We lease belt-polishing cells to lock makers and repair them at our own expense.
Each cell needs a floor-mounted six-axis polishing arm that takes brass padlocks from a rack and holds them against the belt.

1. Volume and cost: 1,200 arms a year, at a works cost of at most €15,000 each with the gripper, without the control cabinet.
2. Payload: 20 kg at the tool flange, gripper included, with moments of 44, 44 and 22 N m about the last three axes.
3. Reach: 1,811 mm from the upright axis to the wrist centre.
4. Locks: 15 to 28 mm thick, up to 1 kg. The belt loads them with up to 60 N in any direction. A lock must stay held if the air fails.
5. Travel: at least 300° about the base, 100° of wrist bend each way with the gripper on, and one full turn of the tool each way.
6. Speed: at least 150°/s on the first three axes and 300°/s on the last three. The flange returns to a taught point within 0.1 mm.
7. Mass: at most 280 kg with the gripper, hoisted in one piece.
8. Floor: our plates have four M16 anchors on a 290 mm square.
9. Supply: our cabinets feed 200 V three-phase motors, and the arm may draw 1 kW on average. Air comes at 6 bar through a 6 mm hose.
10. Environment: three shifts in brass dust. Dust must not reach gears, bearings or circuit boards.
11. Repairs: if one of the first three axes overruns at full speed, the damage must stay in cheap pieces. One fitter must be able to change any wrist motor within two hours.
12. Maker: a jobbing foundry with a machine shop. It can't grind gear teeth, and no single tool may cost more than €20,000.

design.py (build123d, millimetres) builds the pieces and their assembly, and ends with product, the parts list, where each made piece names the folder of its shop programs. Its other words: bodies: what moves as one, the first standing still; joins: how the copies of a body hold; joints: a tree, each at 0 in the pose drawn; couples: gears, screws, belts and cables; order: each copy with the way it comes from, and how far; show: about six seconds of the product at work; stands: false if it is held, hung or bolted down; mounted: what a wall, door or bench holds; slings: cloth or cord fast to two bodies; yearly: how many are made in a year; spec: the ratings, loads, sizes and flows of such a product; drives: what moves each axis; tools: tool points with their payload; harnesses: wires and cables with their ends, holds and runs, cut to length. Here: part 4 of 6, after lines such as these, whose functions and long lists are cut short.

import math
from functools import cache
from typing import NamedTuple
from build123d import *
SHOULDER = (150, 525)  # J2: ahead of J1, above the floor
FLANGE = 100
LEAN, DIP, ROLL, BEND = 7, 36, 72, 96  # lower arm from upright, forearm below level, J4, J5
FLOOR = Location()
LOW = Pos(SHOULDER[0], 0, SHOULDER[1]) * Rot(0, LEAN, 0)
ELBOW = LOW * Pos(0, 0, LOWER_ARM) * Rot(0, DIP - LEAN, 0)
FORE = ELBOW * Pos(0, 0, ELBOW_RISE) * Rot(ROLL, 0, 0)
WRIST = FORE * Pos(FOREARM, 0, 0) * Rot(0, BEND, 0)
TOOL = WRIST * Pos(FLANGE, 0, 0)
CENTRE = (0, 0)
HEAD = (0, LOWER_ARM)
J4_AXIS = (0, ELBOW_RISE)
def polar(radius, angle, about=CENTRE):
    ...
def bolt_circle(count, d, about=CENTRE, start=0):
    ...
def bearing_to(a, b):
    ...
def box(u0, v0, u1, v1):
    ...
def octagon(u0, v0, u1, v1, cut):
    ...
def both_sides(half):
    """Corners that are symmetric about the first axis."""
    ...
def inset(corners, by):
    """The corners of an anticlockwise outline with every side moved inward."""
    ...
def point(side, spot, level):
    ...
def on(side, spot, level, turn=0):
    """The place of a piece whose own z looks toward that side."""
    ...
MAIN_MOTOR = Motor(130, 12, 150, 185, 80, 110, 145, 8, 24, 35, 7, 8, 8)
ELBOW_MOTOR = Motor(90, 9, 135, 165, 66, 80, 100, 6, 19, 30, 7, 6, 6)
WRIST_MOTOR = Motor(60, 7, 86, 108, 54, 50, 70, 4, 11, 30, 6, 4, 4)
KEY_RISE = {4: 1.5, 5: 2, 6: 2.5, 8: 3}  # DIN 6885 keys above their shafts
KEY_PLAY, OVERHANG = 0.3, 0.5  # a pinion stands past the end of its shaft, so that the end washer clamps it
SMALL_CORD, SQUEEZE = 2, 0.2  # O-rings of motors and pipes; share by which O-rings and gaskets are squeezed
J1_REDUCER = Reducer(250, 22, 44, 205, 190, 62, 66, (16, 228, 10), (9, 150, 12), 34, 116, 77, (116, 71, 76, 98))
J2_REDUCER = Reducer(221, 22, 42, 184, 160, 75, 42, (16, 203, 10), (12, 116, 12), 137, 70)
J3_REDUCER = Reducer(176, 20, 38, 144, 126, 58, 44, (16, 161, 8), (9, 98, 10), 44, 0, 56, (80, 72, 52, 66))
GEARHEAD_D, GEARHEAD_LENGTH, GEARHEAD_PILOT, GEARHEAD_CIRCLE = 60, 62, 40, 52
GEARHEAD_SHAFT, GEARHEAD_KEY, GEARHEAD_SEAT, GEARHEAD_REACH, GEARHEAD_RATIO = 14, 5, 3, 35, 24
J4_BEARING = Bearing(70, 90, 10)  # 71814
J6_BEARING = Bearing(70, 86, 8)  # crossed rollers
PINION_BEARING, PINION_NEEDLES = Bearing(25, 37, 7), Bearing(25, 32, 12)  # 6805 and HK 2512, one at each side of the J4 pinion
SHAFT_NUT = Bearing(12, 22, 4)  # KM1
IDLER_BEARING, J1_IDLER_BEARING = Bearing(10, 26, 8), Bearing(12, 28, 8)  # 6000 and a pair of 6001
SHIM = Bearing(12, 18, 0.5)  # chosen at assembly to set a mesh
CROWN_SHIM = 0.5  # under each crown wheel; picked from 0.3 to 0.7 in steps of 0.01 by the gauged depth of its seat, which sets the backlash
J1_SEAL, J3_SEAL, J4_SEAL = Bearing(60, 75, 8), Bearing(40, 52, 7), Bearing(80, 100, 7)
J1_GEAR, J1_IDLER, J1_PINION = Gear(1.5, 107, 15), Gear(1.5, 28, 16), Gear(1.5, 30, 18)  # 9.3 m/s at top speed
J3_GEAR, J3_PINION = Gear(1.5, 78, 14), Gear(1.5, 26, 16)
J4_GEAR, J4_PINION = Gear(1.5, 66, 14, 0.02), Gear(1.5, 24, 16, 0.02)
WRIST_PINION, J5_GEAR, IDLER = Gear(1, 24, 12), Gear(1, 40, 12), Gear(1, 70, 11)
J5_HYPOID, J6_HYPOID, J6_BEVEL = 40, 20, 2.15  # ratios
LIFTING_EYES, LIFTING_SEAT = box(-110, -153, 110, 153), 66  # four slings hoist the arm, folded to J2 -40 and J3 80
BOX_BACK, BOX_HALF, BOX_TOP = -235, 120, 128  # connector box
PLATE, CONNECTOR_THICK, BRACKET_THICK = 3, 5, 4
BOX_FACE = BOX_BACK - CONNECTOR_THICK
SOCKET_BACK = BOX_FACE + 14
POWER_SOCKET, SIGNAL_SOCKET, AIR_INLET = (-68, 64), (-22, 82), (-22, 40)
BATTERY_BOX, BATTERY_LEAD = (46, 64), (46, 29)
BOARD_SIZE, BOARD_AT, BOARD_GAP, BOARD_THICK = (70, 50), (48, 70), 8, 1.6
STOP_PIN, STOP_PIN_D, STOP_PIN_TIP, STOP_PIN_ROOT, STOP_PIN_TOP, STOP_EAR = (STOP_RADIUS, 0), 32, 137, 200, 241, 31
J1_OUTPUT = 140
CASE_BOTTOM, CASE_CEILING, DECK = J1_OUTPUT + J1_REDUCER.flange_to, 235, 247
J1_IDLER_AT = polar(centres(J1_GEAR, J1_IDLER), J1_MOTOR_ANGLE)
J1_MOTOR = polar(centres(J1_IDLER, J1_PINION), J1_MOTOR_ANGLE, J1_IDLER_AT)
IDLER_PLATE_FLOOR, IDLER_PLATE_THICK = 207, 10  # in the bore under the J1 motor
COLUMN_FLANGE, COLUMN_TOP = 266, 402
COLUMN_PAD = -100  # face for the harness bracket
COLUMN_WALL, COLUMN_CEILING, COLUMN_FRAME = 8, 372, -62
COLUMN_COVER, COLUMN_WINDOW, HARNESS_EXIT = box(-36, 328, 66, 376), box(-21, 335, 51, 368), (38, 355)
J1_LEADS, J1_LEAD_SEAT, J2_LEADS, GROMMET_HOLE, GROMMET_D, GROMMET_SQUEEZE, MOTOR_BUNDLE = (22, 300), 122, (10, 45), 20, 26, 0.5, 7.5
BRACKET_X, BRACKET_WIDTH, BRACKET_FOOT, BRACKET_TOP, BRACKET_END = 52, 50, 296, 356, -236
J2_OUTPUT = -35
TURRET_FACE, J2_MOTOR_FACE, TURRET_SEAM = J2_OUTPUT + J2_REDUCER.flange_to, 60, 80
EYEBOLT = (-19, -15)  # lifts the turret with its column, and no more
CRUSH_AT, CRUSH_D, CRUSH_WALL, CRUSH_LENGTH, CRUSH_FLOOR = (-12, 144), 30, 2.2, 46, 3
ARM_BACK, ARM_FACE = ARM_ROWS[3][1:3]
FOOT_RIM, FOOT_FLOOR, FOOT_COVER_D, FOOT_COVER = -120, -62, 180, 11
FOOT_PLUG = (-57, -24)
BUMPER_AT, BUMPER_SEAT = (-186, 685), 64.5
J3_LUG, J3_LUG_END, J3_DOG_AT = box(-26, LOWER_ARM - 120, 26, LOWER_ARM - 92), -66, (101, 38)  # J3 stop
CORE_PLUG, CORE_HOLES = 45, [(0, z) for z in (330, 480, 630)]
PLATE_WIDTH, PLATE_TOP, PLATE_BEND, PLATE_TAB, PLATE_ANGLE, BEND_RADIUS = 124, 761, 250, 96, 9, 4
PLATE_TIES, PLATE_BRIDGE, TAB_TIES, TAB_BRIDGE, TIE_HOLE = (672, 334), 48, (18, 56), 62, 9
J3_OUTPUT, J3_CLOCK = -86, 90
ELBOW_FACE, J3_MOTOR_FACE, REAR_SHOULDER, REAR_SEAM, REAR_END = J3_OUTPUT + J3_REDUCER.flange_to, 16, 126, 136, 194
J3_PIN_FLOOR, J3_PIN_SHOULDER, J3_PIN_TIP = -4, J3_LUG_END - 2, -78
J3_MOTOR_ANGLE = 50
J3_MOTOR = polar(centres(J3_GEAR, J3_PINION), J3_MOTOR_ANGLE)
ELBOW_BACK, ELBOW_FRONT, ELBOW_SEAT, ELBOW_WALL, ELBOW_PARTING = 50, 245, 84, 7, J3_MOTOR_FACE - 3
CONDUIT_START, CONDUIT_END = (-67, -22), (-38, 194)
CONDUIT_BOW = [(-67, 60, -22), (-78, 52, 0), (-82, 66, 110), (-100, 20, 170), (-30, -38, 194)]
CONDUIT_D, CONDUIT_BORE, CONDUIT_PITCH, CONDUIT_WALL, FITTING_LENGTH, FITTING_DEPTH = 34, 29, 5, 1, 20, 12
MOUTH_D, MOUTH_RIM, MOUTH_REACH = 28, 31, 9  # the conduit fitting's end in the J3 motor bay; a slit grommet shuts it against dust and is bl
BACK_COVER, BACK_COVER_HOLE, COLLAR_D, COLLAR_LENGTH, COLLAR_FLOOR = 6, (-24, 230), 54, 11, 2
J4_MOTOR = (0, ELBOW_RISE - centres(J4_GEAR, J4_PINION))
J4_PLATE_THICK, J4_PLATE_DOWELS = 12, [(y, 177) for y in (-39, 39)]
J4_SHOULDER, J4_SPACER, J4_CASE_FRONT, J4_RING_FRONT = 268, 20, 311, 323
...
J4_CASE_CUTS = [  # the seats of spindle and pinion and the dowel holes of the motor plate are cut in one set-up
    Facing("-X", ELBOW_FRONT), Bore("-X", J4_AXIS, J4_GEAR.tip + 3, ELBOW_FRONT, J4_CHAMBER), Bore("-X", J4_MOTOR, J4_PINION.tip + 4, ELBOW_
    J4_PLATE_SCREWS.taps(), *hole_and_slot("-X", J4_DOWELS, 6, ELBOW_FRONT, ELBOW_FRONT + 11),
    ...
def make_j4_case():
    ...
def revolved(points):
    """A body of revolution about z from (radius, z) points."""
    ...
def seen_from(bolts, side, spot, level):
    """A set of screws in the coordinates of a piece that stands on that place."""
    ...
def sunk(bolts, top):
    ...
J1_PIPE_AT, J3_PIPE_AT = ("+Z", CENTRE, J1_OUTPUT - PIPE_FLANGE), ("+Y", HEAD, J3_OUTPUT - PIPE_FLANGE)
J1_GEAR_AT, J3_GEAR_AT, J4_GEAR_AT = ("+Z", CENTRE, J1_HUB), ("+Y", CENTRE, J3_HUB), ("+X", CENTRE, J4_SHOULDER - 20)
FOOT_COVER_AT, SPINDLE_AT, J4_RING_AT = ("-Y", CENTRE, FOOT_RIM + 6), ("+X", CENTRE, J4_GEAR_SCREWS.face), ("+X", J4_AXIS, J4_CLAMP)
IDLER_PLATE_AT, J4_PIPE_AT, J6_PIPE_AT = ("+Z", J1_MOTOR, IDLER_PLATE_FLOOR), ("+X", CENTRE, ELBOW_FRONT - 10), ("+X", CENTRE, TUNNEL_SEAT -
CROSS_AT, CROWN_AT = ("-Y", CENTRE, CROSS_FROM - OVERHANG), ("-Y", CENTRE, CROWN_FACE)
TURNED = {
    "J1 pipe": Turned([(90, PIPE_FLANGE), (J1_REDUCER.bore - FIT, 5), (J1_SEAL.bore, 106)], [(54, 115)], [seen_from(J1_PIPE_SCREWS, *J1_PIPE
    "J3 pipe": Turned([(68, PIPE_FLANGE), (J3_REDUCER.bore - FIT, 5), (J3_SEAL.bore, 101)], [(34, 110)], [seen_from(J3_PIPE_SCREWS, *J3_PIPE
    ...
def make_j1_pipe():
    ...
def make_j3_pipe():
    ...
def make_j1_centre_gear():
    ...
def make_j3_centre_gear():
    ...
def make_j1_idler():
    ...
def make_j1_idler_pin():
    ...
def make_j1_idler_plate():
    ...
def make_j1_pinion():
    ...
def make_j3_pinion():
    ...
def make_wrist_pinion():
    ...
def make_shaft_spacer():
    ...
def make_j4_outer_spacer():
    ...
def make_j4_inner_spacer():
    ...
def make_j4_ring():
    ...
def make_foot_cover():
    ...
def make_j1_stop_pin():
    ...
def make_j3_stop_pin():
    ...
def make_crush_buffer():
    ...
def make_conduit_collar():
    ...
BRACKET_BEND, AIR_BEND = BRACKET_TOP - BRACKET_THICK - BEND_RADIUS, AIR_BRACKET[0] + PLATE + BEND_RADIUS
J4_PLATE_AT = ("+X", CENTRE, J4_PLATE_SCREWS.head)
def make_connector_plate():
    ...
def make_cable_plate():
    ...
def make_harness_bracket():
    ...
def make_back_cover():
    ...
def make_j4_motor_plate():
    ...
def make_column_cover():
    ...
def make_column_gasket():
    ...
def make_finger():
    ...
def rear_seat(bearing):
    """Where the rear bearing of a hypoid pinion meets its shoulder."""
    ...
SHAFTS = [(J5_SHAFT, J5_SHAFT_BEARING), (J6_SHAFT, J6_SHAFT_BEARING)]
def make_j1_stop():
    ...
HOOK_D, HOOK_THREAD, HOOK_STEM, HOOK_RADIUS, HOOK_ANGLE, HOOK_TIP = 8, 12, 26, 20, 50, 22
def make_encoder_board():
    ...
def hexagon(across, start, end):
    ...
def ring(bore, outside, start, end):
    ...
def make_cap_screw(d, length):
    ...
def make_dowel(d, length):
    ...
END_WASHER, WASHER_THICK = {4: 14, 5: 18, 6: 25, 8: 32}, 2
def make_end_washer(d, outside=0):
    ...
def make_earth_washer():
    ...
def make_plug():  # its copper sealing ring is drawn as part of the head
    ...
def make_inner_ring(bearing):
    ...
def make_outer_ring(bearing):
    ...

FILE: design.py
def make_needle_bearing():
    return ring(PINION_NEEDLES.bore + FIT, PINION_NEEDLES.outside, 0, PINION_NEEDLES.width)


def make_shaft_nut():
    r = SHAFT_NUT.outside / 2
    with BuildPart() as p:
        add(revolved([(SHAFT_NUT.bore / 2, 0), (r - 2.5, 0), (r, 1.4), (r, SHAFT_NUT.width), (SHAFT_NUT.bore / 2, SHAFT_NUT.width)]))
        with PolarLocations(r, 4):
            Box(4, 3, 3 * SHAFT_NUT.width, mode=Mode.SUBTRACT)
    return p.part


@cache
def make_lip_seal(seal):
    a, b, w = seal.bore / 2, seal.outside / 2 + PRESS, seal.width
    return revolved([(a + 0.6, 0), (b, 0), (b, w), (b - 1.2, w), (b - 1.2, 1.2), (a + 1.6, 1.2), (a + 1.2, w - 0.6), (a + 0.4, w - 0.6), (a - 0.15, w - 1.4)])


ORING_CORD, ORING_AT, PIPE_GLAND = 2.5, 7, 2.6


@cache
def make_o_ring(inside, cord):  # drawn round, as before it is squeezed
    with BuildPart() as p:
        Torus((inside + cord) / 2, cord / 2)
    return p.part


def groove_root(reducer):
    return reducer.pilot - 2 * (1 - SQUEEZE) * ORING_CORD


def shaft_key(shaft, key, start, end):
    return slab("Z", box(0, -key / 2, shaft / 2 + KEY_RISE[key], key / 2), start, end)


def rotor_profile(m, gap):
    """Journals, magnets, brake disc and encoder disc."""
    r, fine, b = m.shaft / 2 + 2, gap / 20, m.body
    stations = [(-0.12 * b, -0.68 * b, 0.26 * m.square), (-0.82 * b, -0.86 * b, 0.36 * m.square), (-b - 8, -b - 10, 0.3 * m.cap)]
    points = [(r + fine, m.seat)]
    for front, back, radius in stations:
        points += [(r + fine, front + fine), (radius + gap, front + fine), (radius + gap, back - fine), (r + fine, back - fine)]
    return [*points[:-1], (0, points[-1][1])]


def motor_sockets(m):
    """Middles and size of the power and encoder sockets."""
    if m is WRIST_MOTOR:
        return [(21, y, 8 - m.length) for y in (-12, 12)], 16
    return [(m.square / 2 + 5, y, 14 - m.body) for y in (-15, 15)], 22


@cache
def make_stator(m):
    half = m.square / 2
    middles, size = motor_sockets(m)
    with BuildPart() as p:
        add(slab("Z", octagon(-half, -half, half, half, 0.04 * m.square), 0, -m.flange))
        add(slab("Z", octagon(-half, -half, half, half, 0.3 * m.square), -m.flange, -m.body, 4))
        add(blended(rod("Z", CENTRE, m.cap, -m.body, -m.length), "Z", [(-m.length, 4)]))
        add(rod("Z", CENTRE, m.pilot - (LARGE_FIT if m.pilot > 100 else FIT), 0, m.spigot))
        with Locations(*middles):
            Box(size, size, size)
        add(revolved([(0, m.seat), *rotor_profile(m, 0.6)]), mode=Mode.SUBTRACT)
        machine([Holes("+Z", bolt_circle(4, m.circle, start=45), CLEARANCE[m.screw], 0, -m.flange)])
    return p.part


END_SCREW = {4: 12, 5: 12, 6: 16, 8: 20}


def end_tap(d, level):
    return Taps("+Z", [CENTRE], d, level, END_SCREW[d])


@cache
def make_rotor(m):
    with BuildPart() as p:
        add(revolved([(0, m.reach), (m.shaft / 2 - 0.5, m.reach), (m.shaft / 2, m.reach - 0.5), (m.shaft / 2, m.seat), *rotor_profile(m, 0)]))
        add(shaft_key(m.shaft, m.key, m.seat + 3, m.reach - 2))
        machine([end_tap(m.end_screw, m.reach)])
    return p.part


def main_bearing(r, gap):
    """The line between case and output of a reducer: its pair of angular-contact bearings."""
    a = r.output / 2 + gap
    return [(a, 16), (a - 5, 21), (a - 5, r.length - 14), (a, r.length - 9)]


def input_bearing(r, gap):
    a = r.bore / 2 + 6 + gap
    return [(a, r.length - 24 - gap), (a, r.length - 18), (a + 2, r.length - 16), (a + 2, r.length - 8), (a, r.length - 6)]


def output_taps(r):
    count, circle, d = r.output_bolts
    pipe = [Taps("-Z", bolt_circle(4, r.pipe_circle, start=45), 4, 0, 10)] if r.pipe_circle else []
    return [Taps("-Z", bolt_circle(count, circle), d, 0, 21), *pipe]


def make_reducer_case(r):
    count, circle, d = r.case_bolts
    a, groove = (r.pilot - LARGE_FIT) / 2, r.flange_to + ORING_AT
    with BuildPart() as p:
        add(revolved([(r.output / 2 + 0.03, 8), (a, 8), (a, r.flange_from), (r.flange / 2, r.flange_from), (r.flange / 2, r.flange_to), (a, r.flange_to),
                      (a, r.length - 2), (a - 1, r.length - 1), (r.output / 2 + 0.03, r.length - 1), *main_bearing(r, 0.03)[::-1]]))
        add(ring(groove_root(r), r.pilot + 2, groove - 0.66 * ORING_CORD, groove + 0.66 * ORING_CORD), mode=Mode.SUBTRACT)
        machine([Holes("-Z", bolt_circle(count, circle, start=180 / count), CLEARANCE[d], r.flange_from, r.flange_to)])
    return p.part


def make_reducer_output(r):  # carrier, cranks and cycloid discs as one body
    a, spigot, top = (r.output - FIT) / 2, (r.output - LARGE_FIT) / 2, r.length - 2
    inside = [(r.bore / 2 + 6.03, top), *input_bearing(r, 0.03)[::-1], (r.bore / 2, r.length - 24.03), (r.bore / 2, 0)] if r.hub else [
        (r.bore / 2, top), (r.bore / 2, 20), (0, 20), (0, 0)]
    with BuildPart() as p:
        add(revolved([(spigot - 0.5, 0), (spigot, 0.5), (spigot, 7), (a, 7), *main_bearing(r, -FIT / 2), (a, top), *inside]))
        machine(output_taps(r))
        if r.cranks:
            machine([Holes("-Z", bolt_circle(3, r.cranks, start=40), CHANNEL_WIDTH, 0, top)])
        if r.hub:
            machine([Holes("-Z", [CENTRE], r.bore + 2 * (1 - SQUEEZE) * SMALL_CORD, 0, PIPE_GLAND)])
    return p.part


def input_taps(r):
    return Taps("+Z", bolt_circle(6, r.hub[3]), 6, r.hub[1], r.hub[1] - r.length - 1)


def make_reducer_input(r):
    d, level, pilot, _ = r.hub
    with BuildPart() as p:
        add(revolved([(r.bore / 2, r.length - 24), *input_bearing(r, 0), (r.bore / 2 + 6, r.length), (d / 2, r.length), (d / 2, level),
                      (pilot / 2 - FIT / 2, level), (pilot / 2 - FIT / 2, level + 6), (r.bore / 2, level + 6)]))
        machine([input_taps(r)])
    return p.part


def keyed_sleeve(m, d, end):
    """The sun gear of a reducer, which sits on the motor's shaft."""
    with BuildPart() as p:
        add(rod("Z", CENTRE, d, m.seat, end))
        add([rod("Z", CENTRE, m.shaft, m.seat, m.reach), rod("Z", CENTRE, CLEARANCE[m.end_screw], m.reach, end),
             shaft_key(m.shaft + 2 * KEY_PLAY, m.key, m.seat, m.reach)], mode=Mode.SUBTRACT)
    return p.part


J2_SUN_END, J4_SUN_END = 55, 34


def make_j2_sun():
    return keyed_sleeve(MAIN_MOTOR, J2_REDUCER.bore - 1, J2_SUN_END)


def make_gearhead_sun():
    return keyed_sleeve(WRIST_MOTOR, 20, J4_SUN_END)


GEARHEAD_TAPS = [Taps("+Z", bolt_circle(4, GEARHEAD_CIRCLE, start=45), 5, 0, 9),
                 Taps("-Z", bolt_circle(4, WRIST_MOTOR.circle, start=45), WRIST_MOTOR.screw, -GEARHEAD_LENGTH, 9)]


def planet_carrier(gap):
    return [(9 + gap, GEARHEAD_SEAT), (9 + gap, gap - 14), (20 + gap, gap - 14), (20 + gap, -34 - gap)]


def make_gearhead_case():
    half = WRIST_MOTOR.square / 2
    with BuildPart() as p:
        add([rod("Z", CENTRE, GEARHEAD_D, 0, -GEARHEAD_LENGTH), ring(PINION_BEARING.outside - 3.5, GEARHEAD_PILOT - FIT, 0, GEARHEAD_SEAT)])
        add(slab("Z", box(-half - 0.5, -half - 0.5, half + 0.5, half + 0.5), 16 - GEARHEAD_LENGTH, -GEARHEAD_LENGTH, 4))
        add(revolved([(0, GEARHEAD_SEAT), *planet_carrier(0.03), (12, -34.03), (12, 4 - GEARHEAD_LENGTH), (WRIST_MOTOR.pilot / 2, 4 - GEARHEAD_LENGTH),
                      (WRIST_MOTOR.pilot / 2, -GEARHEAD_LENGTH), (0, -GEARHEAD_LENGTH)]), mode=Mode.SUBTRACT)
        machine(GEARHEAD_TAPS)
    return p.part


def make_gearhead_output():
    r = GEARHEAD_SHAFT / 2
    with BuildPart() as p:
        add(revolved([(0, GEARHEAD_REACH), (r, GEARHEAD_REACH), (r, GEARHEAD_SEAT), *planet_carrier(0), (10.5, -34), (10.5, -22), (0, -22)]))
        add(shaft_key(GEARHEAD_SHAFT, GEARHEAD_KEY, GEARHEAD_SEAT + 2, GEARHEAD_REACH - 2))
        machine([end_tap(5, GEARHEAD_REACH)])
    return p.part


# The hypoid and bevel gears are drawn as their pitch faces, without teeth
HYPOID_PINION_D, HYPOID_PINION_LENGTH = 11.6, 24
J5_SPAN, J6_SPAN = (SHIM.width + 2 * b.width + SHAFT_SPACER for _, b in SHAFTS)  # from a pinion's shoulder to the back of its rear bearing
J5_HUB = J5_SPAN + SHAFT_NUT.width  # the gear is drawn against the nut, and locks it
J5_HUB_END, J6_HUB_END = J5_HUB + TURNED["J5 gear"].inner[0][1], J6_SPAN + TURNED["Wrist pinion"].length


def make_pinion_shaft(span, hub, hub_end):
    r, seat, head, end = WRIST_MOTOR.shaft / 2, SHAFT_NUT.bore / 2, HYPOID_PINION_D / 2, hub_end - OVERHANG
    with BuildPart() as p:
        add(revolved([(0, -HYPOID_PINION_LENGTH), (head - 0.8, -HYPOID_PINION_LENGTH), (head, -4), (8, -4), (8, 0), (seat, 0),
                      (seat, hub - 0.2), (r, hub - 0.2), (r, end), (0, end)]))
        add(rod("Z", CENTRE, 2 * seat + BEARING_PRESS, 0, span - 1.5))
        add(Pos(0, 0, hub) * make_shaft_key(), mode=Mode.SUBTRACT)
        machine([end_tap(4, end)])
    return p.part


@cache
def make_shaft_key():
    key, top = WRIST_MOTOR.key, WRIST_MOTOR.shaft / 2 + KEY_RISE[WRIST_MOTOR.key]
    return slab("X", box(-key / 2, 3, key / 2, 21), top - key, top, 1.9)


def make_j5_crown_wheel():
    face, bolts = SIDE_FLOOR - J5_SHAFT[0] - 6, seen_from(TRUNNION_SCREWS, "-Y", CENTRE, SIDE_FLOOR)
    with BuildPart() as p:
        add(revolved([(TRUNNION_PILOT / 2, CROWN_SHIM), (32.5, CROWN_SHIM), (32.5, 7), (46, 7), (46, face), (TRUNNION_PILOT / 2, face)]))
        machine([bolts.seats(face, 9), bolts.holes(), Holes("+Z", [TRUNNION_DOWEL], 5 + CLOCKING_PLAY, face, 0)])
    return p.part


def flatted_bore(start, end):
    with BuildPart() as p:
        add(rod("Z", CENTRE, CROSS_END_D, start, end))
        add(slab("Z", box(-CROSS_FLAT, -CROSS_END_D, CROSS_FLAT, CROSS_END_D), start, end), mode=Mode.INTERSECT)
    return p.part


BEVEL_INNER, BEVEL_OUTER = -CROSS_FROM, 39.6
BEVEL_SEAT = TRUNNION_START + SHIM.width


def make_j6_crown_wheel():
    r = CROSS_PILOT / 2
    with BuildPart() as p:
        add(revolved([(r, 0.6), (r + 0.6, 0), (42, 0), (42, CROWN_THICK), (r, CROWN_THICK)]))
        machine([seen_from(CROWN_SCREWS, *CROWN_AT).holes(), Holes("+Z", [CROWN_DOWEL], 4 + CLOCKING_PLAY, CROWN_THICK, 0), CROWN_JACKS])
    return p.part


def make_bevel_pinion():
    with BuildPart() as p:
        add(revolved([(0, BEVEL_INNER), (BEVEL_INNER / J6_BEVEL, BEVEL_INNER), (BEVEL_OUTER / J6_BEVEL, BEVEL_OUTER), (16, 44), (11, 44), (11, -BEVEL_SEAT), (0, -BEVEL_SEAT)]))
        add(flatted_bore(BEVEL_INNER, -BEVEL_SEAT), mode=Mode.SUBTRACT)
    return p.part


def make_bevel_ring():
    bolts, seat, bore = seen_from(BEVEL_SCREWS, "+X", CENTRE, 0), J6_BEARING.bore / 2, PASSAGE / 2 + 0.1
    with BuildPart() as p:
        add(revolved([(bore, 17), (BEVEL_INNER - 1, 17), (BEVEL_INNER, BEVEL_INNER / J6_BEVEL + 0.2), (BEVEL_OUTER, BEVEL_OUTER / J6_BEVEL + 0.2),
                      (40.5, 20), (40.5, BEVEL_BACK), (seat, BEVEL_BACK), (seat, bolts.face), (bore, bolts.face)]))
        machine([bolts.seats(14, 7.2), bolts.holes(), Holes("+Z", [BEVEL_DOWEL], 4 + CLOCKING_PLAY, bolts.face, bolts.face - 10)])
    return p.part


def make_bumper():
    return revolved([(0, -10), (3, -10), (3, 0), (12.5, 0), (12.5, 14), (11.5, 15), (0, 15)])


EYEBOLTS = {8: (13, 20, 6, 8), 12: (20.5, 30, 10, 12)}  # DIN 580: shank, collar and eye, collar height, ring


@cache
def make_eyebolt(d):
    shank, eye, collar, thick = EYEBOLTS[d]
    with BuildPart() as p:
        add([rod("Z", CENTRE, d, -shank, 0), rod("Z", CENTRE, eye, 0, collar, 0.7 * eye)])
        with Locations(Plane.YZ.shift_origin((0, 0, eye))):
            Torus((eye + thick) / 2, thick / 2)
    return p.part

SOCKET_TAPS = seen_from(SOCKET_EARTH, "-X", POWER_SOCKET, SOCKET_SCREWS.face).taps()


def make_power_socket():
    with BuildPart() as p:
        add([slab("Z", box(-21.5, -56.5, 21.5, 56.5), 0, 4, 4), slab("Z", box(-21.5, -46.5, 21.5, 46.5), 4, 28, 5), slab("Z", box(-17, -39, 17, 39), BOX_FACE - SOCKET_BACK, 0, 2)])
        add(slab("Z", box(-17.5, -42, 17.5, 42), 14, 28, 3), mode=Mode.SUBTRACT)
        add([rod("Z", (6.4 * (i + 0.5), 6.4 * (k + 0.5)), 2.5, 14, 24) for i in range(-2, 2) for k in range(-5, 5)])
        machine([seen_from(SOCKET_SCREWS, "-X", POWER_SOCKET, SOCKET_SCREWS.face).holes(), SOCKET_TAPS])
    return p.part


def make_signal_socket():
    with BuildPart() as p:
        add([slab("Z", box(-15, -15, 15, 15), 0, 3, 3), rod("Z", CENTRE, 23, 3, 22), rod("Z", CENTRE, 20, -10, 0)])
        machine([Holes("+Z", [CENTRE], 19, 22, 10), seen_from(SIGNAL_SCREWS, "-X", SIGNAL_SOCKET, SIGNAL_SCREWS.face).holes()])
    return p.part


CELL_D, CELL_LENGTH, CELLS = 26, 50, box(-14, -14, 14, 14)  # IEC R14


def make_battery_box():
    with BuildPart() as p:
        add([slab("Z", box(-48, -44, 48, 36), 0, 4, 6), slab("Z", box(-32, -32, 32, 32), 4, 4 + CELL_LENGTH, 12)])
        add(rod("Z", (0, BATTERY_LEAD[1] - BATTERY_BOX[1]), 10, -CONNECTOR_THICK - 2, 0))
        machine([Holes("+Z", CELLS, CELL_D + 0.6, 4 + CELL_LENGTH, 4), seen_from(BATTERY_SCREWS, "-X", BATTERY_BOX, BATTERY_SCREWS.face).holes(), BATTERY_TAP])
    return p.part


BATTERY_TAP = Taps("+Z", [CENTRE], 4, 4 + CELL_LENGTH, 10)


def make_battery_lid():
    with BuildPart() as p:
        add(blended(slab("Z", box(-32, -32, 32, 32), 0, 4, 12), "Z", [(4, 2)]))
        machine([Holes("+Z", [CENTRE], CLEARANCE[4], 4, 0)])
    return p.part


def make_cell():
    return revolved([(0, 0), (CELL_D / 2, 0), (CELL_D / 2, CELL_LENGTH - 1.5), (3.5, CELL_LENGTH - 1.5), (3.5, CELL_LENGTH), (0, CELL_LENGTH)])


POST_TAP = Taps("+Z", [CENTRE], 3, BOARD_GAP, 6)


def make_board_post():
    with BuildPart() as p:
        add([hexagon(5.5, 0, BOARD_GAP), rod("Z", CENTRE, 3, -CONNECTOR_THICK, 0)])
        machine([POST_TAP])
    return p.part


AIR_FITTING, OUTLET_DEPTH = 18, 16


@cache
def make_air_fitting(thread, depth):
    with BuildPart() as p:
        add([rod("Z", CENTRE, thread, -depth, 0), hexagon(thread + 3, 0, 8), rod("Z", CENTRE, 12, 8, AIR_FITTING)])
        machine([Holes("+Z", [CENTRE], 6.4, AIR_FITTING, -depth)])
    return p.part


CLIP_BORE, CLIP_STRIP = 12.4, 1.5
CLIP_EYE = (15, CLIP_BORE / 2 + CLIP_STRIP)


def make_hose_clip():
    with BuildPart() as p:
        add([rod("X", CLIP_EYE, CLIP_BORE + 2 * CLIP_STRIP, -6, 6), slab("X", box(-7, 0, CLIP_EYE[0], CLIP_STRIP), -6, 6)])
        machine([Holes("+X", [CLIP_EYE], CLIP_BORE, 6, -6), Holes("+Z", [CENTRE], CLEARANCE[5], CLIP_STRIP, 0)])
    return p.part


def make_pivot_grommet():
    r = PIVOT_BORE / 2 + 0.2
    return revolved([(7.8, -10), (r - 0.5, -10), (r, -9), (r, 0), (13, 0), (13, 2), (6.4, 2), (6.4, 1), (7.8, 0)])


def make_harness_grommet():
    a, r, rim = BUNDLE / 2, GROMMET_HOLE / 2 + GROMMET_SQUEEZE, GROMMET_D / 2
    return revolved([(a, -2), (r + 1, -2), (rim - 1, 0), (r, 0), (r, PLATE), (rim, PLATE), (rim, PLATE + 2), (a, PLATE + 2)])


@cache
def make_lead_grommet(hole=GROMMET_HOLE, outside=GROMMET_D, bundle=MOTOR_BUNDLE):
    a, r, rim = bundle / 2, hole / 2 + GROMMET_SQUEEZE, outside / 2
    return revolved([(r - 2.5, -9), (r - 1, -9), (r, -7), (r, 0), (rim, 0), (rim, 2), (a, 2), (a, 0.5), (r - 2.5, -1)])


def make_core_plug(d=CORE_PLUG):
    r = d / 2 + PRESS / 2
    return revolved([(0, 0), (r - 1, 0), (r, 1), (r, 6), (r - 1, 6), (r - 1, 1), (0, 1)])


def union_journal(gap):
    return [(9 + gap, UNION_FLANGE_THICK + 1), (9 + gap, 14 - gap), (12 + gap, 14 - gap), (12 + gap, 44 + gap), (0, 44 + gap)]


UNION_SHAFT_TAPS = [Taps("-Z", UNION_AIR, 5, -UNION_SCREWS.head, 5), Taps("-Z", UNION_SCREWS.spots, UNION_SCREWS.d, 0, UNION_FLANGE_THICK)]
UNION_CASE_TAPS = [Taps("+Z", UNION_AIR, 5, UNION_LENGTH, 5)]


def make_union_shaft():
    nose, end = (UNION_NOSE - FIT) / 2, -UNION_SCREWS.head
    with BuildPart() as p:
        add(revolved([(0, end), (nose - 1, end), (nose, end + 1), (nose, 0), (UNION_FLANGE / 2, 0), (UNION_FLANGE / 2, UNION_FLANGE_THICK), (9, UNION_FLANGE_THICK),
                      *union_journal(0)[1:]]))
        machine(UNION_SHAFT_TAPS)
    return p.part


def make_union_case():  # its pointed rod stops it from turning, and has play in its hole, so that the union follows the flange
    d, tip = TORQUE_ROD_D - 2 * FIT, FLANGE - TUNNEL_FLOOR + TORQUE_ROD_GRIP
    with BuildPart() as p:
        add(revolved([(0, UNION_LENGTH), (UNION_D / 2, UNION_LENGTH), (UNION_D / 2, UNION_FLANGE_THICK + 1), *union_journal(0.03)]))
        add([rod("Z", TORQUE_ROD, d, UNION_LENGTH, tip - 5), rod("Z", TORQUE_ROD, d, tip - 5, tip, 3)])
        machine(UNION_CASE_TAPS)
    return p.part


@cache
def make_union_fitting():
    return revolved([(1.3, -3.5), (2.5, -3.5), (2.5, 0), (5, 0), (5, UNION_FITTING), (3.2, UNION_FITTING), (3.2, 2), (1.3, 2)])


@cache
def make_conduit_fitting():
    seat, r = FITTING_LENGTH - FITTING_DEPTH, CONDUIT_D / 2
    claw = seat + 1.5 * CONDUIT_PITCH
    return revolved([(14, -9), (16, -9), (16, 0), (20.5, 0), (20.5, 5), (19.5, 6), (19.5, FITTING_LENGTH - 1), (18.5, FITTING_LENGTH),
                     (r, FITTING_LENGTH), (r, claw + 1.2), (r - 0.7, claw), (r, claw - 0.4), (r, seat), (14, seat)])


@cache
def conduit_line():
    """The conduit's middle, from the rear housing over the elbow to the back cover."""
    seat = FITTING_LENGTH - FITTING_DEPTH
    start, end = point("Y", CONDUIT_START, REAR_SHOULDER - seat), point("X", CONDUIT_END, BACK_COVER_SCREWS.head - COLLAR_FLOOR - seat)
    a, b = start - Vector(0, FITTING_DEPTH, 0), end - Vector(FITTING_DEPTH, 0, 0)
    return Wire([Edge.make_line(start, a), Edge.make_bezier(a, *CONDUIT_BOW, b), Edge.make_line(b, end)])


def stations(line, count, across):
    """Planes at even steps along a line, which don't twist about it."""
    planes = []
    for k in range(count + 1):
        ahead = line % (k / count)
        across = across - ahead * across.dot(ahead)
        planes.append(Plane(line @ (k / count), across, ahead))
    return planes


def hose(outside, inside):
    """A tube between two rows of closed sections."""
    ends = [Face(outside[k], [inside[k]]) for k in (0, -1)]
    return Solid(Shell([*Shell.make_loft(outside, True).faces(), *Shell.make_loft(inside, True).faces(), *ends])).fix()


def make_conduit():
    planes = stations(conduit_line(), 2 * round(conduit_line().length / CONDUIT_PITCH), Vector(1, 0, 0))
    radii = (CONDUIT_D / 2 - 0.02, CONDUIT_BORE / 2 + CONDUIT_WALL)
    return hose(*([Wire.make_circle(radii[k % 2] - less, plane) for k, plane in enumerate(planes)] for less in (0, CONDUIT_WALL)))


@cache
def make_cable_tie(bridge, bundle, sheet=PLATE):
    """A band through two holes of a sheet and round the bundle that lies on it."""
    half, r = bridge / 2 - 2, bundle / 2
    with BuildPart() as p:
        with BuildSketch(Plane.YZ) as s:
            Polygon((-half, 0), (half, 0), (half, sheet), (0, sheet + half * math.tan(2 * math.atan(r / half))), (-half, sheet), align=None)
            inside = fillet(s.vertices().sort_by(Axis.Y)[-1], r)
            offset(amount=TIE_THICK)
            add(inside, mode=Mode.SUBTRACT)
        extrude(amount=TIE_WIDTH / 2, both=True)
    return p.part


CABLE_PLATE = LOW * Plane((0, PLATE_SCREWS.head, PLATE_BEND), (0, 0, -1), (0, 1, 0)).location
TAB = CABLE_PLATE * Pos(0, 0, PLATE + BEND_RADIUS) * Rot(0, -PLATE_ANGLE, 0) * Pos(0, 0, -PLATE - BEND_RADIUS)
SLEEVE_NECK = BUNDLE + 2 * SLEEVE_WALL
SLEEVE_ENDS = [TAB * Pos(TAB_TIES[1], 0, 0), on("+Z", SLEEVE_TIE, BRACKET_TOP - BRACKET_THICK)]
SLEEVE_BOW = [(-8, -161, 130), (-12, -190, 60), (2, -190, -20), (80, -208, -130), (10, -208, -156)]
# half-width, half-depth, slant of the fold
SLEEVE_FOLDS = [(22, 8.5, 0), (33, 10, 0), (36, 13, 0), (35, 18, 0), (38, 22, -3), (36, 19, -7), (39, 24, -6), (35, 20, 2), (39, 25, 9), (36, 21, 15), (40, 26, 19),
                (36, 21, 21), (41, 27, 20), (36, 21, 21), (41, 26, 17), (36, 21, 12), (41, 27, 6), (35, 21, 0), (39, 25, -4), (34, 21, -4), (36, 24, 0),
                (31, 20, 3), (32, 23, 3), (27, 19, 0), (27, 21, 0), (22, 17, 0), (19, 16, 0)]


@cache
def sleeve_line():
    top, bottom = (end * Pos(0, 0, sheet + SLEEVE_NECK / 2) for end, sheet in zip(SLEEVE_ENDS, (PLATE, BRACKET_THICK)))
    a, b = at(top, 8, 0, 0), at(bottom, 20, 0, 0)
    return Wire([Edge.make_line(at(top, -6, 0, 0), a), Edge.make_bezier(a, *(at(LOW, *p) for p in SLEEVE_BOW), b), Edge.make_line(b, at(bottom, -6, 0, 0))])


def make_sleeve():
    neck = (SLEEVE_NECK / 2, SLEEVE_NECK / 2, 0)
    folds = [neck] * 2 + SLEEVE_FOLDS + [neck] * 3
    planes = stations(sleeve_line(), len(folds) - 1, Vector(way(LOW, 1, 0, 0)))
    return hose(*([plane.location * Rot(0, -slant, 0) * Wire.make_ellipse(a - less, b - less) for plane, (a, b, slant) in zip(planes, folds)] for less in (0, SLEEVE_WALL)))


VALVE_SIZE = (44, 48, 22)


def make_valve():
    x, y, z = VALVE_SIZE
    with BuildPart() as p:
        add(blended(slab("Z", box(-x / 2 + 2, -y / 2, x / 2 + 2, y / 2), 0, z, 4), "Z", [(z, 1.5)]))
        machine([seen_from(VALVE_SCREWS, "+Z", VALVE_AT, VALVE_PAD + PLATE).holes()])
    return p.part


def jaw_section(play):
    return [(GRIPPER_AT + x, y) for y, x in both_sides([(18 - play, 21 + play), (26 + play, 21 + play), (26 + play, 16 + play), (JAW_FACE, 16 + play)])]


GRIPPER_TAPS = [Taps("-Z", GRIPPER_PORTS, 10, PORT_FACE, 8, 1), Taps("-Y", [HOOK_AT], HOOK_D, GRIPPER_BACK, HOOK_THREAD + 1)]
JAW_TAPS = FINGER_SCREWS._replace(face=JAW_FACE - CENTRING_DEPTH).taps()
JAW_LENGTH = 24


def make_gripper_body():
    axis = (GRIPPER_AT, 0)
    with BuildPart() as p:
        add(blended(rod("Y", axis, GRIPPER_D, GRIPPER_BACK, GRIPPER_FRONT), "Y", [(GRIPPER_BACK, 2)]))
        add(slab("X", box(-GRIPPER_FRONT, PORT_FACE - 1, GRIPPER_FRONT, 1 - PORT_FACE), ADAPTER, ADAPTER + 20, 4))
        add(slab("Y", box(GRIPPER_AT - 18, PORT_FACE, GRIPPER_AT + 30, -20), GRIPPER_BACK + 3, GRIPPER_FRONT, 3))
        add(slab("X", box(-80, -50, 50, 50), ADAPTER - 10, ADAPTER), mode=Mode.SUBTRACT)
        reach = (JAW_LENGTH + JAW_STROKE) / 2
        add([slab("Z", jaw_section(0.03), s * (JAW_AT - reach), s * (JAW_AT + reach)) for s in (-1, 1)], mode=Mode.SUBTRACT)
        machine([*sunk(GRIPPER_SCREWS, GRIPPER_AT + 60), Holes("-X", GRIPPER_DOWELS, 5, ADAPTER, ADAPTER + 7),
                 *GRIPPER_TAPS, Pocket("-X", SENSOR_SLOT, 2.5, ADAPTER - 1, ADAPTER + 4), Holes("-Y", [axis], 30, GRIPPER_BACK, GRIPPER_BACK + 2),
                 Holes("-Y", [axis, *(polar(41, a, axis) for a in (20, 150, 215, 305))], 10, GRIPPER_BACK, GRIPPER_BACK + 8)])
    return p.part


@cache
def make_gripper_jaw():
    with BuildPart() as p:
        add(slab("Z", jaw_section(0), -JAW_LENGTH / 2, JAW_LENGTH / 2))
        machine([JAW_TAPS, Holes("+Y", FINGER_SCREWS.spots, CENTRING_D, JAW_FACE, JAW_FACE - CENTRING_DEPTH)])
    return p.part


@cache
def make_centring_sleeve():
    return ring(CLEARANCE[6], CENTRING_D - BEARING_PRESS, -CENTRING_DEPTH, CENTRING_DEPTH)


@cache
def make_jaw_pad():
    with BuildPart() as p:
        add(slab("Z", inset([(194, JAW_FACE), *FINGER_OUTLINE[1:4], (194, FINGER_OUTLINE[3][1])], 1), -JAW_PAD / 2, JAW_PAD / 2, 2))
    return p.part


# ---------------------------------------------------------------- places
def in_mesh(gear, spot, turn, mate, mate_spot):
    """How far the mate is turned so that its teeth stand in the gaps of the gear."""
    line = bearing_to(spot, mate_spot)
    return line + 180 + (180 + (line - turn) * gear.teeth) / mate.teeth


def up(z):
    return Pos(0, 0, z)


J1_UNIT, J2_UNIT, J3_UNIT = on("+Z", CENTRE, J1_OUTPUT), on("+Y", SHOULDER, J2_OUTPUT), ELBOW * on("+Y", CENTRE, J3_OUTPUT)
GEARHEAD = ELBOW * on("+X", J4_MOTOR, GEARHEAD_SCREWS.face)
GEARHEAD_OUT = ELBOW * on("+X", J4_MOTOR, GEARHEAD_SCREWS.face, in_mesh(J4_GEAR, J4_AXIS, ROLL, J4_PINION, J4_MOTOR))
IDLER_TURN = in_mesh(WRIST_PINION, J6_SHAFT, 0, IDLER, IDLER_AT)
J1_IDLER_TURN = in_mesh(J1_GEAR, CENTRE, 0, J1_IDLER, J1_IDLER_AT)
# motor, frame, the way its shaft points, spot, flange level, turn of its sockets, turn of its key
MOTORS = {
    1: (MAIN_MOTOR, FLOOR, "-Z", J1_MOTOR, DECK, 0, in_mesh(J1_IDLER, J1_IDLER_AT, J1_IDLER_TURN, J1_PINION, J1_MOTOR)),
    2: (MAIN_MOTOR, FLOOR, "-Y", SHOULDER, J2_MOTOR_FACE, 180, 0),
    3: (ELBOW_MOTOR, ELBOW, "-Y", J3_MOTOR, J3_MOTOR_FACE, J3_MOTOR_ANGLE + 180, in_mesh(J3_GEAR, CENTRE, 0, J3_PINION, J3_MOTOR)),
    4: (WRIST_MOTOR, ELBOW, "+X", J4_MOTOR, J4_MOTOR_FACE, 90, 0),
    5: (WRIST_MOTOR, FORE, "+X", J5_MOTOR, J5_MOTOR_FACE, 0, in_mesh(J5_GEAR, J5_SHAFT, 0, WRIST_PINION, J5_MOTOR)),
    6: (WRIST_MOTOR, FORE, "+X", J6_MOTOR, J6_MOTOR_FACE, 180, in_mesh(IDLER, IDLER_AT, IDLER_TURN, WRIST_PINION, J6_MOTOR))}
STATOR = {n: frame * on(side, spot, level, turn) for n, (_, frame, side, spot, level, turn, _) in MOTORS.items()}
ROTOR = {n: frame * on(side, spot, level, turn) for n, (_, frame, side, spot, level, _, turn) in MOTORS.items()}
MOTOR_RING = (1 - SQUEEZE) * SMALL_CORD / 2
J1_IDLER_SEATS = [on("+Z", J1_IDLER_AT, IDLER_PLATE_SCREWS.head + SHIM.width + k * J1_IDLER_BEARING.width, J1_IDLER_TURN) for k in range(2)]
J5_DRIVE, J6_DRIVE = (FORE * on("-X", spot, CARRIER_FRONT + SHIM.width) for spot, _ in SHAFTS)
IDLER_PLACE = FORE * on("+X", IDLER_AT, CARRIER_WALL - TURNED["Idler stud"].length - OVERHANG, IDLER_TURN)
IDLER_END = IDLER_PLACE * Rot(180, 0, 0)
CROSS = WRIST * on("-Y", CENTRE, 0)
WRIST_ENDS = [ROTOR[5] * up(WRIST_MOTOR.hub_end), ROTOR[6] * up(WRIST_MOTOR.hub_end), J6_DRIVE * up(J6_HUB_END), J5_DRIVE * up(J5_HUB_END)]
CROSS_END = WRIST * on("+Y", CENTRE, CROSS_FROM)
J4_SEATS = [ELBOW * on("+X", J4_AXIS, x) for x in (J4_SHOULDER, J4_CLAMP - J4_BEARING.width)]
J5_SHAFT_SEATS, J6_SHAFT_SEATS = ([FORE * on("+X", spot, rear_seat(b) - b.width), FORE * on("-X", spot, CARRIER_FRONT)] for spot, b in SHAFTS)
CROSS_SEATS = [WRIST * on("-Y", CENTRE, TRUNNION_START), WRIST * on("+Y", CENTRE, TRUNNION_END)]
BATTERY = on("-X", BATTERY_BOX, BATTERY_SCREWS.face, 180)
BOARD = on("+X", BOARD_AT, BOARD_SCREWS.face)
HARNESS_GROMMET, LEAD_GROMMETS = on("-Y", HARNESS_EXIT, COLUMN_FRAME - GASKET), [on("+X", J1_LEADS, J1_LEAD_SEAT), on("+Z", J2_LEADS, COLUMN_TOP)]
VALVE = FORE * on("+Z", VALVE_AT, VALVE_PAD + PLATE)
OUTLETS = [FORE * PAD * on("+Z", spot, PAD_LEVEL) for spot in (AIR_OUTLET, LEAD_OUTLET)]
CLIP, UNION = FORE * on("+Z", CLIP_SCREW.spots[0], CLIP_SCREW.face, 90), TOOL * on("-X", CENTRE, 0)
JAWS = [TOOL * up(s * JAW_AT) for s in (1, -1)]


def plugs(frame, cuts):
    return [frame * on(cut.side, spot, cut.top) * make_plug() for cut in cuts if isinstance(cut, Taps) and cut.fine == PLUG_PITCH for spot in cut.spots]


if __name__ == "__main__":
    wrist_pinion, finger, cell, post, core_plug = make_wrist_pinion(), make_finger(), make_cell(), make_board_post(), make_core_plug()
    shaft_spacer, crush_buffer = make_shaft_spacer(), make_crush_buffer()
    assembly = Compound(children=[
        FLOOR * make_base(),  # Base-1
        *BASE_EARTH.fitted(),  # Base earth screw
        on("+Y", OUTSIDE_EARTH.spots[0], OUTSIDE_EARTH.face) * make_earth_washer(),  # Earth washer-1
        *OUTSIDE_EARTH.fitted(),  # Outside earth screw
        *[on("+Z", spot, LIFTING_SEAT - 2, bearing_to(CENTRE, spot) + 90) * make_eyebolt(12) for spot in LIFTING_EYES],  # Lifting eye
        on("+X", CENTRE, CONNECTOR_SCREWS.head) * make_connector_plate(),  # Connector plate-1
        *CONNECTOR_SCREWS.fitted(),  # Connector plate screw
        on("-X", POWER_SOCKET, SOCKET_SCREWS.face) * make_power_socket(),  # Power socket-1
        *SOCKET_SCREWS.fitted(),  # Power socket screw
        *SOCKET_EARTH.fitted(),  # Socket earth screw
        *PLATE_EARTH.fitted(),  # Plate earth screw
        on("-X", SIGNAL_SOCKET, SIGNAL_SCREWS.face) * make_signal_socket(),  # Signal socket-1
        *SIGNAL_SCREWS.fitted(),  # Signal socket screw
        on("-X", AIR_INLET, CONNECTOR_SCREWS.head) * make_air_fitting(14, 14),  # Air inlet-1
        BATTERY * make_battery_box(),  # Battery box-1
        *BATTERY_SCREWS.fitted(),  # Battery box screw
        *[BATTERY * Pos(*spot, 4) * cell for spot in CELLS],  # Cell
        BATTERY * up(BATTERY_TAP.top) * make_battery_lid(),  # Battery lid-1
        BATTERY * up(BATTERY_TAP.top + 4) * make_cap_screw(4, 12),  # Battery lid screw-1
        *[on("+X", spot, BOX_BACK) * post for spot in BOARD_SCREWS.spots],  # Board post
        BOARD * make_encoder_board(),  # Encoder board-1
        *BOARD_SCREWS.fitted(),  # Board screw
        FLOOR * make_j1_stop(),  # J1 stop-1
        *STOP_SCREWS.fitted(),  # J1 stop screw
        J1_UNIT * make_reducer_output(J1_REDUCER),  # J1 reducer output-1
        *J1_OUTPUT_SCREWS.fitted(),  # J1 output screw
        J1_UNIT * up(-MOTOR_RING) * make_o_ring(J1_INNER_RING, SMALL_CORD),  # J1 inner O-ring-1
        J1_UNIT * up(-MOTOR_RING) * make_o_ring(J1_OUTER_RING, SMALL_CORD),  # J1 outer O-ring-1
        *plugs(FLOOR, BASE_CUTS),  # J1 drain plug
        on(*J1_PIPE_AT) * make_j1_pipe(),  # J1 pipe-1
        J1_UNIT * up(PIPE_GLAND / 2) * make_o_ring(J1_REDUCER.bore, SMALL_CORD),  # J1 pipe O-ring-1
        *J1_PIPE_SCREWS.fitted(),  # J1 pipe screw

        J1_UNIT * make_reducer_case(J1_REDUCER),  # J1 reducer case-1
        J1_UNIT * up(J1_REDUCER.flange_to + ORING_AT) * make_o_ring(groove_root(J1_REDUCER), ORING_CORD),  # J1 O-ring-1
        *J1_CASE_SCREWS.fitted(),  # J1 case screw
        J1_UNIT * make_reducer_input(J1_REDUCER),  # J1 reducer input-1
        on(*J1_GEAR_AT) * make_j1_centre_gear(),  # J1 centre gear-1
        *J1_GEAR_SCREWS.fitted(),  # J1 gear screw
        FLOOR * make_j1_case(),  # J1 case-1
        on("-Z", CENTRE, DECK) * make_lip_seal(J1_SEAL),  # J1 seal-1
        on("+Z", STOP_PIN, STOP_PIN_TIP) * make_j1_stop_pin(),  # J1 stop pin-1
        *STOP_PIN_SCREW.fitted(),  # Stop pin screw
        on(*IDLER_PLATE_AT) * make_j1_idler_plate(),  # J1 idler plate-1
        *IDLER_PLATE_SCREWS.fitted(),  # Idler plate screw
        on("+Z", J1_IDLER_AT, IDLER_PLATE_FLOOR) * make_j1_idler_pin(),  # J1 idler pin-1
        *[place * make_outer_ring(J1_IDLER_BEARING) for place in J1_IDLER_SEATS],  # J1 idler bearing outer
        *[place * make_inner_ring(J1_IDLER_BEARING) for place in J1_IDLER_SEATS],  # J1 idler bearing inner
        J1_IDLER_SEATS[0] * make_j1_idler(),  # J1 idler-1
        STATOR[1] * make_stator(MAIN_MOTOR),  # Main stator-1
        ROTOR[1] * make_rotor(MAIN_MOTOR),  # Main rotor-1
        ROTOR[1] * up(MAIN_MOTOR.seat) * make_j1_pinion(),  # J1 pinion-1

        ROTOR[1] * up(MAIN_MOTOR.hub_end) * make_end_washer(8),  # J1 end washer-1
        ROTOR[1] * up(MAIN_MOTOR.hub_end + WASHER_THICK) * make_cap_screw(8, END_SCREW[8]),  # J1 end screw-1
        *J1_MOTOR_SCREWS.fitted(),  # J1 motor screw
        FLOOR * make_column(),  # Column-1
        *COLUMN_SCREWS.fitted(),  # Column screw
        on("-Y", CENTRE, COLUMN_FRAME) * make_column_gasket(),  # Column gasket-1
        on("-Y", CENTRE, COLUMN_FRAME - GASKET) * make_column_cover(),  # Column cover-1
        *COLUMN_COVER_SCREWS.fitted(),  # Column cover screw
        HARNESS_GROMMET * make_harness_grommet(),  # Harness grommet-1
        *[place * make_lead_grommet() for place in LEAD_GROMMETS],  # Lead grommet
        Plane((BRACKET_X, COLUMN_PAD, BRACKET_BEND), (0, 0, 1), (0, -1, 0)).location * make_harness_bracket(),  # Harness bracket-1
        *BRACKET_SCREWS.fitted(),  # Harness bracket screw
        FLOOR * make_turret(),  # Turret-1
        *TURRET_SCREWS.fitted(),  # Turret screw
        *INNER_TURRET_SCREWS.fitted(),  # Inner turret screw
        *[on("+Z", spot, z - 12) * make_dowel(10, 24) for spots, z in ((COLUMN_DOWELS, DECK), (TURRET_DOWELS, COLUMN_TOP)) for spot in spots],  # Turret dowel
        on("+Z", EYEBOLT, TURRET_SCREWS.head) * make_eyebolt(8),  # Eyebolt-1
        *plugs(FLOOR, J1_CASE_CUTS + TURRET_CUTS),  # Grease plug
        J2_UNIT * make_reducer_case(J2_REDUCER),  # J2 reducer case-1
        J2_UNIT * up(J2_REDUCER.flange_to + ORING_AT) * make_o_ring(groove_root(J2_REDUCER), ORING_CORD),  # J2 O-ring-1
        *J2_CASE_SCREWS.fitted(),  # J2 case screw
        STATOR[2] * make_stator(MAIN_MOTOR),  # Main stator-2
        ROTOR[2] * make_rotor(MAIN_MOTOR),  # Main rotor-2
        *[STATOR[n] * up(MOTOR_RING) * make_o_ring(MAIN_MOTOR.pilot, SMALL_CORD) for n in (1, 2)],  # Main motor O-ring
        ROTOR[2] * make_j2_sun(),  # J2 reducer input-1
        ROTOR[2] * up(J2_SUN_END) * make_cap_screw(8, 35),  # J2 end screw-1
        *J2_MOTOR_SCREWS.fitted(),  # J2 motor screw
        FLOOR * make_motor_cover(),  # Motor cover-1
        *MOTOR_COVER_SCREWS.fitted(),  # Motor cover screw

        LOW * on("+Y", CENTRE, J2_OUTPUT) * make_reducer_output(J2_REDUCER),  # J2 reducer output-1
        LOW * make_lower_arm(),  # Lower arm-1
        *J2_OUTPUT_SCREWS.fitted(LOW),  # J2 output screw
        LOW * on("-Y", CENTRE, J2_OUTPUT) * up(MOTOR_RING) * make_o_ring(J2_FACE_RING, SMALL_CORD),  # J2 face O-ring-1
        *plugs(LOW, LOWER_ARM_CUTS),  # J2 inlet plug
        *[LOW * on(screw.side, CRUSH_AT, screw.face) * crush_buffer for screw in CRUSH_SCREWS],  # Crush buffer
        *[screw.fitted(LOW)[0] for screw in CRUSH_SCREWS],  # J2 buffer screw
        LOW * on(*FOOT_COVER_AT) * make_foot_cover(),  # Foot cover-1
        *FOOT_COVER_SCREWS.fitted(LOW),  # Foot cover screw
        LOW * on("-Y", FOOT_PLUG, FOOT_RIM - 6) * make_cap_screw(12, 12),  # Inspection screw-1
        LOW * on("+X", BUMPER_AT, BUMPER_SEAT) * make_bumper(),  # Bumper-1
        *[LOW * on("+Y", spot, ARM_BACK - 6.5) * core_plug for spot in CORE_HOLES],  # Core plug
        *ARM_EARTH.fitted(LOW),  # Arm earth screw
        CABLE_PLATE * make_cable_plate(),  # Cable plate-1
        *PLATE_SCREWS.fitted(LOW),  # Cable plate screw
        FLOOR * make_sleeve(),  # Harness sleeve-1
        *[CABLE_PLATE * Pos(PLATE_BEND - z, 0, 0) * make_cable_tie(PLATE_BRIDGE, BUNDLE) for z in PLATE_TIES],  # Plate tie
        TAB * Pos(TAB_TIES[0], 0, 0) * make_cable_tie(TAB_BRIDGE, BUNDLE),  # Tab tie-1
        SLEEVE_ENDS[0] * make_cable_tie(TAB_BRIDGE, SLEEVE_NECK),  # Upper sleeve tie-1
        SLEEVE_ENDS[1] * make_cable_tie(BRACKET_BRIDGE, SLEEVE_NECK, BRACKET_THICK),  # Lower sleeve tie-1
        LOW * make_head_cover(),  # Head cover-1
        *HEAD_COVER_SCREWS.fitted(LOW),  # Head cover screw
        LOW * on("+Y", HEAD, J3_OUTPUT, J3_CLOCK) * make_reducer_output(J3_REDUCER),  # J3 reducer output-1
        *J3_OUTPUT_SCREWS.fitted(LOW),  # J3 output screw
        LOW * on(*J3_PIPE_AT) * make_j3_pipe(),  # J3 pipe-1
        J3_UNIT * up(PIPE_GLAND / 2) * make_o_ring(J3_REDUCER.bore, SMALL_CORD),  # J3 pipe O-ring-1
        *J3_PIPE_SCREWS.fitted(LOW),  # J3 pipe screw

        J3_UNIT * make_reducer_case(J3_REDUCER),  # J3 reducer case-1
        J3_UNIT * up(J3_REDUCER.flange_to + ORING_AT) * make_o_ring(groove_root(J3_REDUCER), ORING_CORD),  # J3 O-ring-1
        *J3_CASE_SCREWS.fitted(ELBOW),  # J3 case screw
        J3_UNIT * make_reducer_input(J3_REDUCER),  # J3 reducer input-1
        ELBOW * on(*J3_GEAR_AT) * make_j3_centre_gear(),  # J3 centre gear-1
        *J3_GEAR_SCREWS.fitted(ELBOW),  # J3 gear screw
        ELBOW * make_elbow_housing(),  # Elbow housing-1
        ELBOW * on("-Y", J3_DOG_AT, J3_PIN_FLOOR) * make_j3_stop_pin(),  # J3 stop pin-1
        ELBOW * on("-Y", CENTRE, J3_MOTOR_FACE) * make_lip_seal(J3_SEAL),  # J3 seal-1
        STATOR[3] * make_stator(ELBOW_MOTOR),  # Elbow stator-1
        ROTOR[3] * make_rotor(ELBOW_MOTOR),  # Elbow rotor-1
        STATOR[3] * up(MOTOR_RING) * make_o_ring(ELBOW_MOTOR.pilot, SMALL_CORD),  # Elbow motor O-ring-1
        ROTOR[3] * up(ELBOW_MOTOR.seat) * make_j3_pinion(),  # J3 pinion-1
        ROTOR[3] * up(ELBOW_MOTOR.hub_end) * make_end_washer(6),  # J3 end washer-1
        ROTOR[3] * up(ELBOW_MOTOR.hub_end + WASHER_THICK) * make_cap_screw(6, END_SCREW[6]),  # J3 end screw-1
        *J3_MOTOR_SCREWS.fitted(ELBOW),  # J3 motor screw
        ELBOW * make_rear_housing(),  # Rear housing-1
        *REAR_SCREWS.fitted(ELBOW),  # Rear housing screw
        ELBOW * make_rear_cover(),  # Rear cover-1
        *REAR_COVER_SCREWS.fitted(ELBOW),  # Rear cover screw
        ELBOW * on("+X", CENTRE, BACK_COVER_SCREWS.head) * make_back_cover(),  # Back cover-1
        *BACK_COVER_SCREWS.fitted(ELBOW),  # Back cover screw
        ELBOW * on("-Y", CONDUIT_START, REAR_SHOULDER) * make_conduit_fitting(),  # Conduit fitting-1
        ELBOW * on("-X", CONDUIT_END, BACK_COVER_SCREWS.head) * make_conduit_collar(),  # Conduit collar-1
        ELBOW * on("-X", CONDUIT_END, BACK_COVER_SCREWS.head - COLLAR_FLOOR) * make_conduit_fitting(),  # Conduit ferrule-1
        ELBOW * make_conduit(),  # Conduit-1
        ELBOW * on("+Y", CONDUIT_START, REAR_SHOULDER + MOUTH_REACH) * make_lead_grommet(MOUTH_D, MOUTH_RIM, BUNDLE),  # Conduit grommet-1
        ELBOW * make_j4_case(),  # J4 case-1
        *J4_CASE_SCREWS.fitted(ELBOW),  # J4 case screw
        *[ELBOW * on("+X", spot, ELBOW_FRONT - 10) * make_dowel(6, 20) for spot in J4_DOWELS],  # J4 dowel
        *plugs(ELBOW, ELBOW_CUTS + J4_CASE_CUTS),  # Grease plug
        *[place * make_outer_ring(J4_BEARING) for place in J4_SEATS],  # J4 bearing outer
        *[place * make_inner_ring(J4_BEARING) for place in J4_SEATS],  # J4 bearing inner
        J4_SEATS[0] * up(J4_BEARING.width) * make_j4_outer_spacer(),  # J4 outer spacer-1
        J4_SEATS[0] * up(J4_BEARING.width) * make_j4_inner_spacer(),  # J4 inner spacer-1
        ELBOW * on(*J4_RING_AT) * make_j4_ring(),  # J4 ring-1
        *J4_RING_SCREWS.fitted(ELBOW),  # J4 ring screw
        ELBOW * on("-X", J4_AXIS, J4_RING_FRONT) * make_lip_seal(J4_SEAL),  # J4 seal-1
        ELBOW * on(*J4_PLATE_AT) * make_j4_motor_plate(),  # J4 motor plate-1
        *J4_PLATE_SCREWS.fitted(ELBOW),  # J4 plate screw
        *[ELBOW * on("-X", spot, ELBOW_FRONT + 10) * make_dowel(6, 20) for spot in J4_PLATE_DOWELS],  # Plate dowel
